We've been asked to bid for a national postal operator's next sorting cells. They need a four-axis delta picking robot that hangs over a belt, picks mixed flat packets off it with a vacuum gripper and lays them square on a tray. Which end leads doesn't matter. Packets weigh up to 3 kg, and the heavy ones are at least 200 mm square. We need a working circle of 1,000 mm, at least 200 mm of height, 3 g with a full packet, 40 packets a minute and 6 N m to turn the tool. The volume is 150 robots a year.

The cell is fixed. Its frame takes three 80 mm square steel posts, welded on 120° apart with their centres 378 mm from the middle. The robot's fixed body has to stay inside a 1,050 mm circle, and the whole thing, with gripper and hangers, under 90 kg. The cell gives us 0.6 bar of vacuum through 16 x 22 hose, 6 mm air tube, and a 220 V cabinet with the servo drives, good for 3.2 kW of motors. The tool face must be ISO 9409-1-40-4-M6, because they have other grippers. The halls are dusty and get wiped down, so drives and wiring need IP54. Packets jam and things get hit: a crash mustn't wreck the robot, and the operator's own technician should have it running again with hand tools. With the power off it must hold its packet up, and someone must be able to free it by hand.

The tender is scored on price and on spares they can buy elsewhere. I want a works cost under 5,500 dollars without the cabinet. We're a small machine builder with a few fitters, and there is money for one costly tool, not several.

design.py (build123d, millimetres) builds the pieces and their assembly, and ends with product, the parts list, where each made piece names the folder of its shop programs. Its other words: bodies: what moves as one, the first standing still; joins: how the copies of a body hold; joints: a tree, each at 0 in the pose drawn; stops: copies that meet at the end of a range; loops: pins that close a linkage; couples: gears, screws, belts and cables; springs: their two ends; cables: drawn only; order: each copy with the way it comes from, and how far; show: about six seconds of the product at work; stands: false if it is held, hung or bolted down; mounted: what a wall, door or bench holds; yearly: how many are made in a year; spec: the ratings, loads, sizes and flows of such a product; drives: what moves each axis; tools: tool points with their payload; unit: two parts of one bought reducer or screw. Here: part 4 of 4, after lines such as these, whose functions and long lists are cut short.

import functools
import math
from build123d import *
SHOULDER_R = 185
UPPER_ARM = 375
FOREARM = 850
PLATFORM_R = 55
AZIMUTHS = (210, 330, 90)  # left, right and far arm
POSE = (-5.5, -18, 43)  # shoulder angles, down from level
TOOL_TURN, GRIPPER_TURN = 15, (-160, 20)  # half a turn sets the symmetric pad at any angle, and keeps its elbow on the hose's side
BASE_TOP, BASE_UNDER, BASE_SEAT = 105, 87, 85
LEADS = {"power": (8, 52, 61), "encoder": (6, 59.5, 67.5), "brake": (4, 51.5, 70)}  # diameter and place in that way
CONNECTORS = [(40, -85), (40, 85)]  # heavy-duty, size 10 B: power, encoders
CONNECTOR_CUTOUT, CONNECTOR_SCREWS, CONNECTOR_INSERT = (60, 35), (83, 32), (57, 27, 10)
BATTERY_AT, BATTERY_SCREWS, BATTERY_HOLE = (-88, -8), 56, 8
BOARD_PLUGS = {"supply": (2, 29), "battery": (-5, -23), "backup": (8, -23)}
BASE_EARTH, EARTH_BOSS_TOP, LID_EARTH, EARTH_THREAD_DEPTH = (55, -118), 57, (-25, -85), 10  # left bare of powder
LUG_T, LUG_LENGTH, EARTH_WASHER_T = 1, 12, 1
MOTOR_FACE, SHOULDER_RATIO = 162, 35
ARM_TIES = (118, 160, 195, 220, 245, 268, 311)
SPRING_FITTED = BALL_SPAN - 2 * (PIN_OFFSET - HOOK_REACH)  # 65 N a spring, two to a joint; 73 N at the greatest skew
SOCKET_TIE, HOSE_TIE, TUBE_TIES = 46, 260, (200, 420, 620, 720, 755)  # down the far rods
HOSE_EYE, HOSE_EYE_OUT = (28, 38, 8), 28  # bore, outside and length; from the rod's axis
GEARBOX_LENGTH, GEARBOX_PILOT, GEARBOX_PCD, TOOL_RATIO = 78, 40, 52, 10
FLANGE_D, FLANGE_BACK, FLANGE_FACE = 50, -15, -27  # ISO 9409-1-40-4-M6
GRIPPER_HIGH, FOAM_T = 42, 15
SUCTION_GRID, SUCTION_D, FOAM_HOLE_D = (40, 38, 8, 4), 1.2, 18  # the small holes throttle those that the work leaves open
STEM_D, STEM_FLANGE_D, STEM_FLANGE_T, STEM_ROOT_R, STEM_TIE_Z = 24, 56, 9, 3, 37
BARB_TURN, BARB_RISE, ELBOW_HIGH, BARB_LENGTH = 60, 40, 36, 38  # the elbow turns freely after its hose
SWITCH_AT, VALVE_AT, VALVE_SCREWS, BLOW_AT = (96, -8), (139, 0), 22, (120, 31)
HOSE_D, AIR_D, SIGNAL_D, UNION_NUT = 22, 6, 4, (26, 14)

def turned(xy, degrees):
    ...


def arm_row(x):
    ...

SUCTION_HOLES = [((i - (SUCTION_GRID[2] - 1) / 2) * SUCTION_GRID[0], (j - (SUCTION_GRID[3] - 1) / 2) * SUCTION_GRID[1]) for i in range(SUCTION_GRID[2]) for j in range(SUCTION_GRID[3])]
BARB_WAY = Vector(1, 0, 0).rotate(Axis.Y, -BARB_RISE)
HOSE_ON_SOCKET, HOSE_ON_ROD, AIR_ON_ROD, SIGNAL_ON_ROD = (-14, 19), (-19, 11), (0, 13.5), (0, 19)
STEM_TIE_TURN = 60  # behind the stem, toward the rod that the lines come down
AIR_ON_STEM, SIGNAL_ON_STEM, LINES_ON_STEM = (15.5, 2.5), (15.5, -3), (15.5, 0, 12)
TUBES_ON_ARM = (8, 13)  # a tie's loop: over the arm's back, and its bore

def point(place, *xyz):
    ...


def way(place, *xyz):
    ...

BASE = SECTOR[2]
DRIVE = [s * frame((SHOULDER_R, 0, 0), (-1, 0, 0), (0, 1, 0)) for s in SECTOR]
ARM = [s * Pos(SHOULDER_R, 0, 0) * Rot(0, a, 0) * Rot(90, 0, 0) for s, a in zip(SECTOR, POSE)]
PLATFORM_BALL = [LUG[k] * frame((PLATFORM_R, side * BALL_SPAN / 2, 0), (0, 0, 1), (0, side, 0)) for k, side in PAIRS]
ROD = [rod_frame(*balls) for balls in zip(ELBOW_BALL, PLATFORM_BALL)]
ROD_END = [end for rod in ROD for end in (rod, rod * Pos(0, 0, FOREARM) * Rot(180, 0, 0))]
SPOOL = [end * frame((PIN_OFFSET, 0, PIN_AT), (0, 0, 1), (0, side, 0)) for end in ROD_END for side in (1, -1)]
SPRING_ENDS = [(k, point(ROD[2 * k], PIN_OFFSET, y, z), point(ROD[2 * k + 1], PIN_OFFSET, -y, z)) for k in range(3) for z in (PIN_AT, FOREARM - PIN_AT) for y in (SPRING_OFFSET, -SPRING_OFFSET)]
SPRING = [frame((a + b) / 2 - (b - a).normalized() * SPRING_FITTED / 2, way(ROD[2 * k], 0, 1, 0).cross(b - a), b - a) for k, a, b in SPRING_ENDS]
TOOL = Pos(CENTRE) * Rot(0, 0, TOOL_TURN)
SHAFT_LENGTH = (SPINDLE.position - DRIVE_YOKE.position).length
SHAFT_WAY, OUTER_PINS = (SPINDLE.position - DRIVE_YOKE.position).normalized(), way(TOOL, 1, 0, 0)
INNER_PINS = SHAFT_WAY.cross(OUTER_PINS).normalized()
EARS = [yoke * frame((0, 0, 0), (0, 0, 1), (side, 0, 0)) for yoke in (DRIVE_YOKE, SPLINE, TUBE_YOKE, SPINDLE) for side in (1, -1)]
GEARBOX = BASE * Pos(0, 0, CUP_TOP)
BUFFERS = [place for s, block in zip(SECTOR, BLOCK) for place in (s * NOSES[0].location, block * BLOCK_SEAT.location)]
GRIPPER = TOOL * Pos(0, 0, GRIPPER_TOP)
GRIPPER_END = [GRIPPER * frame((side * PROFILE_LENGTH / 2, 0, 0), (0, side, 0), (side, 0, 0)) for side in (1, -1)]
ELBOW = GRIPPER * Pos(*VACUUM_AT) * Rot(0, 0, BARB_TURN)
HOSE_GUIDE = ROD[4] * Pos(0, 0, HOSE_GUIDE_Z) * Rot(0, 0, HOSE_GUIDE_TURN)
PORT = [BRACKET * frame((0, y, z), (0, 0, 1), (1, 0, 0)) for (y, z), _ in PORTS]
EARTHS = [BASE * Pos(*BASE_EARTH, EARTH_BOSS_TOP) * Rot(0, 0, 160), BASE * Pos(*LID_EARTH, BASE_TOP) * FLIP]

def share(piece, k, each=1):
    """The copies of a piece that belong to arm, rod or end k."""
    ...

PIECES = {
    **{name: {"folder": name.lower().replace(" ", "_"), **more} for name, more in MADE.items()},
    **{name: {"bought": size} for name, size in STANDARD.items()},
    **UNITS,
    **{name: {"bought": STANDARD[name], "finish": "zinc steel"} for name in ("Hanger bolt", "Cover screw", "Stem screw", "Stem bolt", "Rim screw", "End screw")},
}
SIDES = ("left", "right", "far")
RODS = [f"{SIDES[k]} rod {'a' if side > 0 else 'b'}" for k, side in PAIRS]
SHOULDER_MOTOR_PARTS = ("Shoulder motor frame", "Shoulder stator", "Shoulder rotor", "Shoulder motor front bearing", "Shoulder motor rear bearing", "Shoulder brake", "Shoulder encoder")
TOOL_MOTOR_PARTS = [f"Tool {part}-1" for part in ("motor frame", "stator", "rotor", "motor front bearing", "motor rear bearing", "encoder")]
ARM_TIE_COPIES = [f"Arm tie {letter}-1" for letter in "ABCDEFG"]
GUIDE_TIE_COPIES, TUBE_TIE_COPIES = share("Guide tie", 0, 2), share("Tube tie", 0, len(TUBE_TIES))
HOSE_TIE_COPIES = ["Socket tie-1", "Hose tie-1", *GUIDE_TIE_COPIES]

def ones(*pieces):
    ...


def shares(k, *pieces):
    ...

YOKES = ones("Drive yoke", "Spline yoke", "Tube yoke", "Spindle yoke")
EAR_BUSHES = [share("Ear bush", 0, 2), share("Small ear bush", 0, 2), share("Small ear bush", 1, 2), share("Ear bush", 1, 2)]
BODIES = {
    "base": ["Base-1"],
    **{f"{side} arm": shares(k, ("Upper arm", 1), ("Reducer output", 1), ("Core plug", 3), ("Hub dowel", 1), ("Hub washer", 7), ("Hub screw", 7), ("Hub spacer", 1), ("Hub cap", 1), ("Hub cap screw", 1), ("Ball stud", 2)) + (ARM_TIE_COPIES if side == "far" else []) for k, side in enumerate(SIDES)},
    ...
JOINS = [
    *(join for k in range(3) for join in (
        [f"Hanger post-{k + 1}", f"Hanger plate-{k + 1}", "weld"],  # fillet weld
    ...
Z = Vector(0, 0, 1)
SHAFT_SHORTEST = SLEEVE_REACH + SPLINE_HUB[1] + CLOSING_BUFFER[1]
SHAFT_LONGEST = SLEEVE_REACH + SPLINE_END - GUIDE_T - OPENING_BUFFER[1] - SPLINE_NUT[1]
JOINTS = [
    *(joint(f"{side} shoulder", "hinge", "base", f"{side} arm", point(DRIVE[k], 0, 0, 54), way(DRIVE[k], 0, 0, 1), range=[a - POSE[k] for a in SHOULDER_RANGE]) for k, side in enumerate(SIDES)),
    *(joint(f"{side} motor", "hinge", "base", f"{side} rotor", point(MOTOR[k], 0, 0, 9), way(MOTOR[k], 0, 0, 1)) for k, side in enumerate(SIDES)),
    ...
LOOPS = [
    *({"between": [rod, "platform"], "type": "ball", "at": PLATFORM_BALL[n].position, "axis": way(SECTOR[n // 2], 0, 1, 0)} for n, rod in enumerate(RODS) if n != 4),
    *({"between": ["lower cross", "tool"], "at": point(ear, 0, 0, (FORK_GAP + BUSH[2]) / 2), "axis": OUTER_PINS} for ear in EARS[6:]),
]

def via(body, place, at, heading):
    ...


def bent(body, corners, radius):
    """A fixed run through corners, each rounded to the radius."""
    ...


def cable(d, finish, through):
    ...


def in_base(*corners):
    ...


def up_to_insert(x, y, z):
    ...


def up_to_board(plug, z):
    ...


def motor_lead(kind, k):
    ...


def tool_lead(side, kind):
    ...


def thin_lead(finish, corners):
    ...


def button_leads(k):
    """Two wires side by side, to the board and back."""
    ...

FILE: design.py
def over_arm(z):
    """Through the loops of the far arm's ties."""
    return [via("far arm", ARM[2], (x, arm_row(x)[2] + TUBES_ON_ARM[0], z), (2, arm_row(x + 1)[2] - arm_row(x - 1)[2], 0)) for x in ARM_TIES]


def up_the_stem(at, d, arrives, leaves):
    """Up through the stem's tie, which keeps the wrist's loop close to the axis; it arrives and leaves at these azimuths."""
    r = 3.1 * d
    low, high = (Vector(*turned(at, STEM_TIE_TURN), STEM_TIE_Z + side * (r + 1)) for side in (-1, 1))
    corners = low + Vector(*turned((r + 2, 0), arrives)), low, high, high + Vector(*turned((r + 2, 0), leaves))
    return bent("tool", [point(GRIPPER, *c) for c in corners], r)


def along_rod(n, offset, ties):
    return [via(RODS[n], ROD[n], (*offset, z), (0, 0, 1)) for z in ties]


BARB = Vector(0, 0, ELBOW_HIGH) + BARB_WAY * BARB_LENGTH
EARTH_HIGH = EARTH_WASHER_T + 2
# Rails, all from the cabinet, whose two-channel stop circuit drops the brake line and the drives' contactors; these short the motors' windings, which brakes them too:
#   3 x 220 V from each servo drive: power connector, 4 x 1.5 mm2 to each shoulder motor (5.2 A, 16 A peak), 4 x 0.75 mm2 to the tool motor (1.6 A, 5 A peak).
#   24 V, 1.5 A brake line, from a dry contact: power connector to the brake board, and through a diode to each brake (0.45 A). A 43 V suppressor across each coil closes it in about 20 ms.
#   24 V, 1.5 A service line, live only while the cabinet's service key is turned, which also locks the drives out: through a fuse and each button to that button's brake.
#   5 V, 0.2 A each and RS-485: encoder connector to the four encoders. 3.6 V from the battery box, through the board, keeps their turn counts.
#   24 V, 0.2 A: the signal socket on the bracket feeds the gripper's vacuum switch and blow-off valve, and returns the switch's output.
#   Earth: 2.5 mm2 from the power connector to the base and to the lid, each on a screw of its own; the motors have theirs in the power leads.
# The cabinet's breakers guard each rail. The vacuum pump and its valve belong to the cell.
# The harness is wired to the lid on the bench and lifts out with it: the motors' plugs pass the grommets' holes, the power plug first, and the base's earth lead has a loop.
# The hose, wire-wound polyurethane 16 x 22, spans shoulder and elbow in one bow and is tied fast at the socket and on the rod. From there 745 of it slide through the guide to the rotary elbow:
# the bow over the rod pays out what the gripper's turn asks, up to 300 below the guide.
# Air tube and signal lead cross the shoulder in loops of 305 and 330, over 50 more than the arm's lowest pose asks, and the wrist in loops of 290.
CABLES = [
    *(motor_lead(kind, k) for kind in LEADS for k in range(3)),
    tool_lead(-1, "power"),
    tool_lead(1, "encoder"),
    cable(4, "grey rubber", bent("base", up_to_insert(62, -73, 72)[::-1] + up_to_board(BOARD_PLUGS["supply"], 72), 12.5)),
    *(lead for k in range(3) for lead in button_leads(k)),
    thin_lead("red rubber", in_base((*BATTERY_AT, BASE_TOP), (*BATTERY_AT, 92), (-25, 58, 92), (30, 60, 92), (60, 42, 74)) + up_to_board(BOARD_PLUGS["battery"], 74)),
    thin_lead("red rubber", up_to_insert(56, 72, 86)[::-1] + in_base((80, 46, 76)) + up_to_board(BOARD_PLUGS["backup"], 76)),
    thin_lead("#9fb71f rubber", [point(EARTHS[0], LUG_LENGTH, 0, EARTH_HIGH), *in_base((-50, -79.8, EARTH_BOSS_TOP + EARTH_HIGH), (-50, -79.8, 84), (10, -106, 84)), *up_to_insert(35, -99, 84)]),
    thin_lead("#9fb71f rubber", [point(EARTHS[1], x, 0, EARTH_HIGH) for x in (LUG_LENGTH, CONNECTORS[0][0] - (CONNECTOR_CUTOUT[0] - 3) / 2 - LID_EARTH[0])]),
    cable(HOSE_D, "#a4a8a4 rubber", [
        via("base", PORT[0], (0, 0, 30), (0, 0, 1)),
        via("base", BASE, (256, -34, 139), (1, -0.6, 0.15)),
        via("far arm", ARM[2], (335, 180, -14), (0.9, -1, -0.6)),
        via(RODS[4], ROD[4], (*HOSE_ON_SOCKET, SOCKET_TIE), (0, 0, 1)),
        via(RODS[4], ROD[4], (-24, 17, 170), (-0.05, 0, 1)),
        via(RODS[4], ROD[4], (*HOSE_ON_ROD, HOSE_TIE), (0, 0, 1)),
        via(RODS[4], ROD[4], (-32, 120, 505), (0.05, 0, 1)),
        via(RODS[4], HOSE_GUIDE, (HOSE_EYE_OUT, 0, 0), (0.3, 0.4, 1)),
        via("hose elbow", ELBOW, BARB, -BARB_WAY),
    ]),
    cable(AIR_D, "#1c3fa8 plastic", [
        via("base", PORT[1], (0, 0, 16), (0, 0, 1)),
        via("base", BASE, (264, -108, 60), (-0.2, 0.6, -1)),
        *over_arm(-2),
        via("far arm", ARM[2], (385, 34, 18), (1, -0.6, 0.35)),
        via(RODS[5], ROD[5], (3, 50, 40), (-0.1, -0.15, 1)),
        *along_rod(5, AIR_ON_ROD, TUBE_TIES),
        via(RODS[5], ROD[5], (-18, 70, 812), (0, 1, 0.3)),
        via("tool", GRIPPER, (44, 126, -12), (-0.9, -0.4, 0)),
        *up_the_stem(AIR_ON_STEM, AIR_D, 85, 20),
        via("tool", GRIPPER, (112, 62, 16), (1, 0.1, -0.2)),
        via("tool", GRIPPER, (VALVE_AT[0], VALVE_AT[1] + 32, 12), (0, -1, 0)),
    ]),
    cable(SIGNAL_D, "black rubber", [
        via("base", PORT[2], (0, 0, 24), (0, 0, 1)),
        via("base", BASE, (274, -116, 82), (-0.2, 0.3, -1)),
        *over_arm(3.5),
        via("far arm", ARM[2], (388, 38, 24), (1, -0.6, 0.35)),
        via(RODS[5], ROD[5], (0, 56, 40), (-0.1, -0.15, 1)),
        *along_rod(5, SIGNAL_ON_ROD, TUBE_TIES),
        via(RODS[5], ROD[5], (-36, 72, 816), (-0.1, 1, 0.4)),
        via("tool", GRIPPER, (64, 122, -4), (-0.9, -0.4, 0)),
        *up_the_stem(SIGNAL_ON_STEM, SIGNAL_D, 70, 0),
        via("tool", GRIPPER, (VALVE_AT[0] - 26, VALVE_AT[1] + 14, 20), (1, 0, 0)),
    ]),
    cable(3, "black rubber", [via("tool", GRIPPER, (SWITCH_AT[0] + 15, SWITCH_AT[1], 31), (1, 0, 0.2)), via("tool", GRIPPER, (VALVE_AT[0], VALVE_AT[1] + 14, 28), (0, 0.3, -1))]),
    cable(AIR_D, "#1c3fa8 plastic", [
        via("tool", GRIPPER, (VALVE_AT[0] + 24, VALVE_AT[1], 32), (0, 0, 1)),
        via("tool", GRIPPER, ((VALVE_AT[0] + 24 + BLOW_AT[0]) / 2, (VALVE_AT[1] + BLOW_AT[1]) / 2, 62), (BLOW_AT[0] - VALVE_AT[0] - 24, BLOW_AT[1] - VALVE_AT[1], 0)),
        via("tool", GRIPPER, (*BLOW_AT, 20), (0, 0, -1)),
    ]),
]


# ---------------------------------------------------------------- order of assembly
def put(names, source=None, travel=30, **more):
    names = [names] if isinstance(names, str) else names
    return {"put": names, **({"from": source, "travel": travel} if source is not None else {}), **more}


def group(name, steps, source, travel):
    return [{"group": name, "steps": steps}, put(f"@{name}", source, travel)]


def axis_of(place):
    return way(place, 0, 0, 1)


def shoulder_steps(k):
    n, back = k + 1, axis_of(DRIVE[k])
    return [
        put(f"Stop buffer-{2 * k + 1}", axis_of(BUFFERS[2 * k]), 15),
        *group(f"housing {n}", [put(f"Drive housing-{n}"), put(share("Housing dowel", k, 2), Z), put(f"Stop dowel-{n}", -back)], -Z, 130),
        put(share("Housing screw", k, 4), Z, 40),
        *group(f"reducer {n}", [
            put(shares(k, ("Reducer case", 1), ("Reducer output", 1), ("Reducer input", 1), ("Reducer bearing", 2), ("Reducer seal", 1))),
            put(f"Hub dowel-{n}", -back, 20),
        ], back, 130),
        put(share("Reducer screw", k, 8), back, 110),
        put([f"{part}-{n}" for part in SHOULDER_MOTOR_PARTS], back, 50),
        put(share("Shoulder motor screw", k, 4), back, 220),
        put(f"Reducer clamp screw-{n}", -Z, 60),
        put(f"Access plug-{n}", -Z, 10),
        put(f"Cover plate-{n}", back, 240),
        put(share("Plate screw", k, 2), back),
        *group(f"stop {n}", [put(f"Stop block-{n}"), put(f"Stop buffer-{2 * k + 2}", axis_of(BUFFERS[2 * k + 1]), 15)], -back, 20),
        put(share("Stop screw", k, 2), -back, 75),
        *group(f"arm {n}", [
            put(f"Upper arm-{n}"),
            put(share("Core plug", k, 3), way(ARM[k], 0, 1, 0), 15),
            put(f"Ball stud-{2 * k + 1}", back, 20),
            put(f"Ball stud-{2 * k + 2}", -back, 20),
        ], -back, 40),
        put(share("Hub washer", k, 7), -back, 40),
        put(share("Hub screw", k, 7), -back, 60),
        put(f"Hub spacer-{n}", -back, 40),
        put(f"Hub cap-{n}", -back, 10),
        put(f"Hub cap screw-{n}", -back, 50),
    ]


def cover_steps(k):
    n, back = k + 1, axis_of(DRIVE[k])
    return [
        put(f"Cable bush-{n}", back, 20),
        put(shares(k, ("Power plug", 1), ("Brake plug", 1), ("Encoder plug", 1)), way(DRIVE[k], 1, 0, 0), 20),
        put(f"Cover gasket-{n}", back, 240),
        put(f"Drive cover-{n}", back, 240),
        put(share("Cover screw", k, 4), back, 270),
    ]


def yoke_steps(yoke):
    return [put(YOKES[yoke]), *(put(bush, -axis_of(ear), 8) for bush, ear in zip(EAR_BUSHES[yoke], EARS[2 * yoke :]))]


def joint_steps(n, yoke, side):
    """An outer yoke with its cross goes into the shaft's fork; the lock pin keeps the cross pin in, and two clips the lock pin."""
    return [
        *group(f"joint {n}", [*yoke_steps(yoke), put(f"Cross-{n}", -Z * side), put(f"Cross pin-{n}", OUTER_PINS, 40)], -SHAFT_WAY * side, 30),
        put(f"Lock pin-{n}", INNER_PINS, 45),
        put(share("Lock clip", n - 1, 2), -OUTER_PINS, 10),
    ]


def rod_steps(n):
    steps = [put(f"Rod tube-{n + 1}")]
    for e in (2 * n, 2 * n + 1):
        steps += [put(f"Socket-{e + 1}", -axis_of(ROD_END[e]), 35), put(f"Liner-{e + 1}", way(ROD_END[e], 1, 0, 0), 15), put(f"Spring pin-{e + 1}", axis_of(SPOOL[2 * e]), 45)]
        for s in (2 * e, 2 * e + 1):
            steps += [put(f"Spool-{s + 1}", axis_of(SPOOL[s]), 15), put(f"Spool clip-{s + 1}", way(SPOOL[s], -1, 0, 0), 10)]
    return group(RODS[n], steps, way(ROD[n], -1, 0, 0), 12)


# The gripper is clocked by its side bolt before the draw screw is tightened, to 20 N m; the clamped washer shuts that screw's hole.
# Ball studs and metal-to-metal screws go in with thread locker; the screws through ABS and acetal have a nylon patch; the earth screws stay dry.
# Before the arms run, each shoulder is zeroed on a gauge pin and the tool on a gauge blade.
ORDER = [
    put("Base-1"),
    put(share("Floor plug", 0, 6), -Z, 90),
    *(step for k in range(3) for step in shoulder_steps(k)),
    put("Lid seal-1", Z),
    *(put(copy, Z, 60) for copy in ones("Earth washer", "Earth lug", "Base earth screw")),
    *group("lid", [
        put("Lid-1"), put(share("Connector base", 0, 2), Z), put(share("Connector screw", 0, 8), Z, 50),
        put(share("Brake button", 0, 3), Z), put(share("Button nut", 0, 3), -Z), put("Battery box-1", Z), put(share("Battery screw", 0, 2), Z),
        put(share("Board spacer", 0, 4), -Z), put("Brake board-1", -Z), put(share("Board screw", 0, 4), -Z),
        *(put(copy, -Z) for copy in ("Earth washer-2", "Earth lug-2", "Lid earth screw-1")),
    ], Z, 40),
    put(share("Lid screw", 0, 6), Z),
    *group("tool drive", [
        put(ones("Gearbox case", "Gearbox output", "Gearbox input")),
        put("Gearbox key-1", OUTER_PINS, 10),
        put(TOOL_MOTOR_PARTS, Z, 40),
        put(share("Tool motor screw", 0, 4), Z, 120),
        put("Gearbox clamp screw-1", way(GEARBOX, 0, -1, 0), 50),
        put("Access plug-4", way(GEARBOX, 0, -1, 0), 10),
    ], Z, 100),
    put(share("Gearbox screw", 0, 4), -Z, 70),
    *group("drive hub", [put("Drive hub-1"), put("Coupling dowel-1", -Z)], -Z, 130),
    put("Shaft end washer-1", -Z),
    put("Shaft end screw-1", -Z),
    put(share("Tool motor plug", 0, 2), -Z, 10),
    put("Column gasket-1", Z, 180),
    *group("column", [put("Column tube-1"), put("Column foot-1", -Z), put("Column cap-1", Z)], Z, 180),
    put(share("Column screw", 0, 4), Z),
    put("Service bracket-1", Z),
    put(share("Bracket screw", 0, 2), Z, 60),
    put(ones("Vacuum bulkhead", "Air bulkhead", "Signal bulkhead"), axis_of(PORT[0]), 40),
    put(["Vacuum nut-1", *share("Bulkhead nut", 0, 2)], -axis_of(PORT[0]), 32),
    put(share("Eye bolt", 0, 3), Z),
    *(step for k in range(3) for step in cover_steps(k)),
    *(step for k in range(3) for step in group(f"hanger {k + 1}", [put(f"Hanger plate-{k + 1}"), put(f"Hanger post-{k + 1}", Z)], Z, 30)),
    put(share("Hanger washer", 0, 6), -Z, 10),
    put(share("Hanger bolt", 0, 6), -Z, 75),
    put(share("Hanger nut", 0, 6), Z, 35),
    *group("telescopic shaft", [
        put(ones("Spline shaft", "Spline nut")),
        *(put(copy, SHAFT_WAY, 45) for copy in ones("Opening buffer", "Spline guide", "Guide washer", "Guide screw")),
        *group("shaft tube", [*yoke_steps(2), put("Shaft tube-1", -SHAFT_WAY, 25), put("Nut sleeve-1", -SHAFT_WAY, 80), put("Breather-1", INNER_PINS, 10)], SHAFT_WAY, 440),
        put(share("Nut screw", 0, 4), -SHAFT_WAY, 20),
        put("Closing buffer-1", -SHAFT_WAY),
        *group("spline yoke", yoke_steps(1), -SHAFT_WAY, 20),
        put("Spline pin-1", INNER_PINS),
        *joint_steps(1, 0, 1),
        *joint_steps(2, 3, -1),
        put("Spindle dowel-1", -Z),
    ], -Z, 100),
    put(share("Coupling screw", 0, 4), -Z, 110),
    *group("platform", [
        put("Platform-1"),
        *(put(f"Ball stud-{n + 7}", axis_of(PLATFORM_BALL[n]), 18) for n in range(6)),
        *(put([f"Spindle bearing outer ring-{n}", f"Spindle bearing inner ring-{n}"], Z) for n in (1, 2)),
        put("Bearing cap-1", Z),
        put(share("Bearing cap screw", 0, 3), Z),
        put("Tool flange-1", -Z),
    ], -Z, 30),
    put(share("Flange screw", 0, 3), -Z, 45),
    *(step for n in range(6) for step in rod_steps(n)),
    *(put(f"Spring-{n + 1}", way(ROD[2 * (n // 4)], 0, 1 - 2 * (n % 2), 0), 12) for n in range(12)),
    *group("stem", [put("Gripper stem-1"), put("Flange dowel-1", Z)], -Z, 20),
    put(share("Stem screw", 0, 4), -Z),
    *group("gripper", [
        put("Gripper body-1"),
        *(step for n in (0, 1) for step in (put(copy, axis_of(GRIPPER_END[n])) for copy in (f"End gasket-{n + 1}", share("End shim", n, 4), f"End cap-{n + 1}", share("End screw", n, 4)))),
        put("Foam pad-1", -Z),
        put(share("Rim screw", 0, 3), way(GRIPPER, 0, -1, 0)),
        put(share("Foot dowel", 0, 2), Z),
        put(ones("Stem foot", "Vacuum switch", "Blow-off fitting"), Z),
        put(ones("Elbow spindle", "Hose elbow"), Z),
        put("Blow-off valve-1", Z),
        put(share("Foot screw", 0, 4) + share("Valve screw", 0, 2), Z, 40),
    ], -Z, 25),
    put("Stem bolt-1", -OUTER_PINS, 20),
    *(put(copy, -Z, 90) for copy in ones("Draw washer", "Draw screw", "Sole plug")),
    put("Hose guide-1", way(HOSE_GUIDE, 1, 0, 0), 10),
    put(ARM_TIE_COPIES + HOSE_TIE_COPIES + TUBE_TIE_COPIES + ["Stem tie-1"], in_place="tied"),
    put(share("Connector hood", 0, 2), Z),
]


SWIVEL_SHARE = -1.25  # the hose draws the elbow round against the gripper's turn


def go_to(x, y, depth, turn, seconds):
    """A move of the platform to a place below the shoulders."""
    move = {"tool turn": turn, "hose swivel": round(SWIVEL_SHARE * turn)}
    for side, azimuth, drawn in zip(SIDES, AZIMUTHS, POSE):
        out, across = turned((x, y), -azimuth)
        out += PLATFORM_R - SHOULDER_R
        reach = math.hypot(out, depth)
        angle = math.atan2(depth, out) - math.acos((reach**2 + across**2 + UPPER_ARM**2 - FOREARM**2) / (2 * UPPER_ARM * reach))
        move[f"{side} shoulder"] = round(math.degrees(angle) - drawn, 1)
    return {"move": move, "seconds": seconds}


FIRST_TURN, LAST_TURN = (a - TOOL_TURN for a in GRIPPER_TURN)
SHOW = [
    go_to(-330, -150, 690, 0, 0.8), go_to(-330, -150, 830, 0, 0.5), go_to(-330, -150, 690, 0, 0.5),
    go_to(250, 330, 690, FIRST_TURN, 1.1), go_to(250, 330, 830, FIRST_TURN, 0.5), go_to(250, 330, 690, FIRST_TURN, 0.5),
    go_to(-150, 360, 670, LAST_TURN, 0.8), go_to(-150, 360, 820, LAST_TURN, 0.5), go_to(-150, 360, 670, LAST_TURN, 0.4),
    {"move": {"tool turn": 0, "hose swivel": 0, **{f"{side} shoulder": 0 for side in SIDES}}, "seconds": 1},
]

product = {
    "name": "Four-axis delta picking robot",
    "yearly": 150,
    "pieces": PIECES,
    "bodies": BODIES,
    "joins": JOINS,
    "joints": JOINTS,
    "loops": LOOPS,
    "stops": [
        {"joint": "telescope", "at": SHAFT_SHORTEST - SHAFT_LENGTH, "between": ["Spline nut-1", "Closing buffer-1"]},
        {"joint": "telescope", "at": SHAFT_LONGEST - SHAFT_LENGTH, "between": ["Spline nut-1", "Opening buffer-1"]},
    ],
    "couples": [
        *({"follows": f"{side} motor", "drive": f"{side} shoulder", "ratio": SHOULDER_RATIO, "between": [f"Reducer input-{k + 1}", f"Reducer output-{k + 1}"], "unit": True} for k, side in enumerate(SIDES)),
        {"follows": "tool motor", "drive": "tool turn", "ratio": TOOL_RATIO, "between": ["Gearbox input-1", "Gearbox output-1"], "unit": True},
    ],
    "drives": [
        *({"joint": f"{side} shoulder", "by": [f"Shoulder stator-{k + 1}", f"Shoulder rotor-{k + 1}"], "rated": 104, "peak": 250, "speed": 510, "brake": True} for k, side in enumerate(SIDES)),
        {"joint": "tool turn", "by": ["Tool stator-1", "Tool rotor-1"], "rated": 6, "peak": 18, "speed": 1800},
    ],
    "tools": [{"on": "Tool flange-1", "at": point(TOOL, 0, 0, FLANGE_FACE), "payload_kg": 3}],  # the drives hold it on top of the gripper's own weight
    "springs": [{"copy": f"Spring-{n + 1}", "from": [RODS[2 * k], point(SPRING[n], 0, 0, 0)], "to": [RODS[2 * k + 1], point(SPRING[n], 0, 0, SPRING_FITTED)]} for n, (k, _, _) in enumerate(SPRING_ENDS)],
    "cables": CABLES,
    "order": ORDER,
    "show": SHOW,
    "stands": False,
    "mounted": share("Hanger post", 0, 3),  # welded into the cell's frame
    "spec": {
        "grams": 78000,
        "volts": 220,
        "watts": 3200,
        "ip": 54,
        "mates": [["Tool flange-1", "PCD 40"]],
        "loads": [{"on": "Gripper body-1", "newtons": 120, "way": [0, 0, -1], "at": point(GRIPPER, 0, 0, -GRIPPER_HIGH)}, {"joint": "tool turn", "newton_metres": 6}],  # 3 kg lifted at 3 g; the rated torque
        "flows": [{"of": "air", "bar": 0.6, "in": point(GRIPPER, *SUCTION_HOLES[0], 2 - GRIPPER_HIGH - FOAM_T), "out": point(ELBOW, *(BARB - BARB_WAY * 2)), "bore": SUCTION_D}],  # the 0.6 bar are a vacuum
    },
}
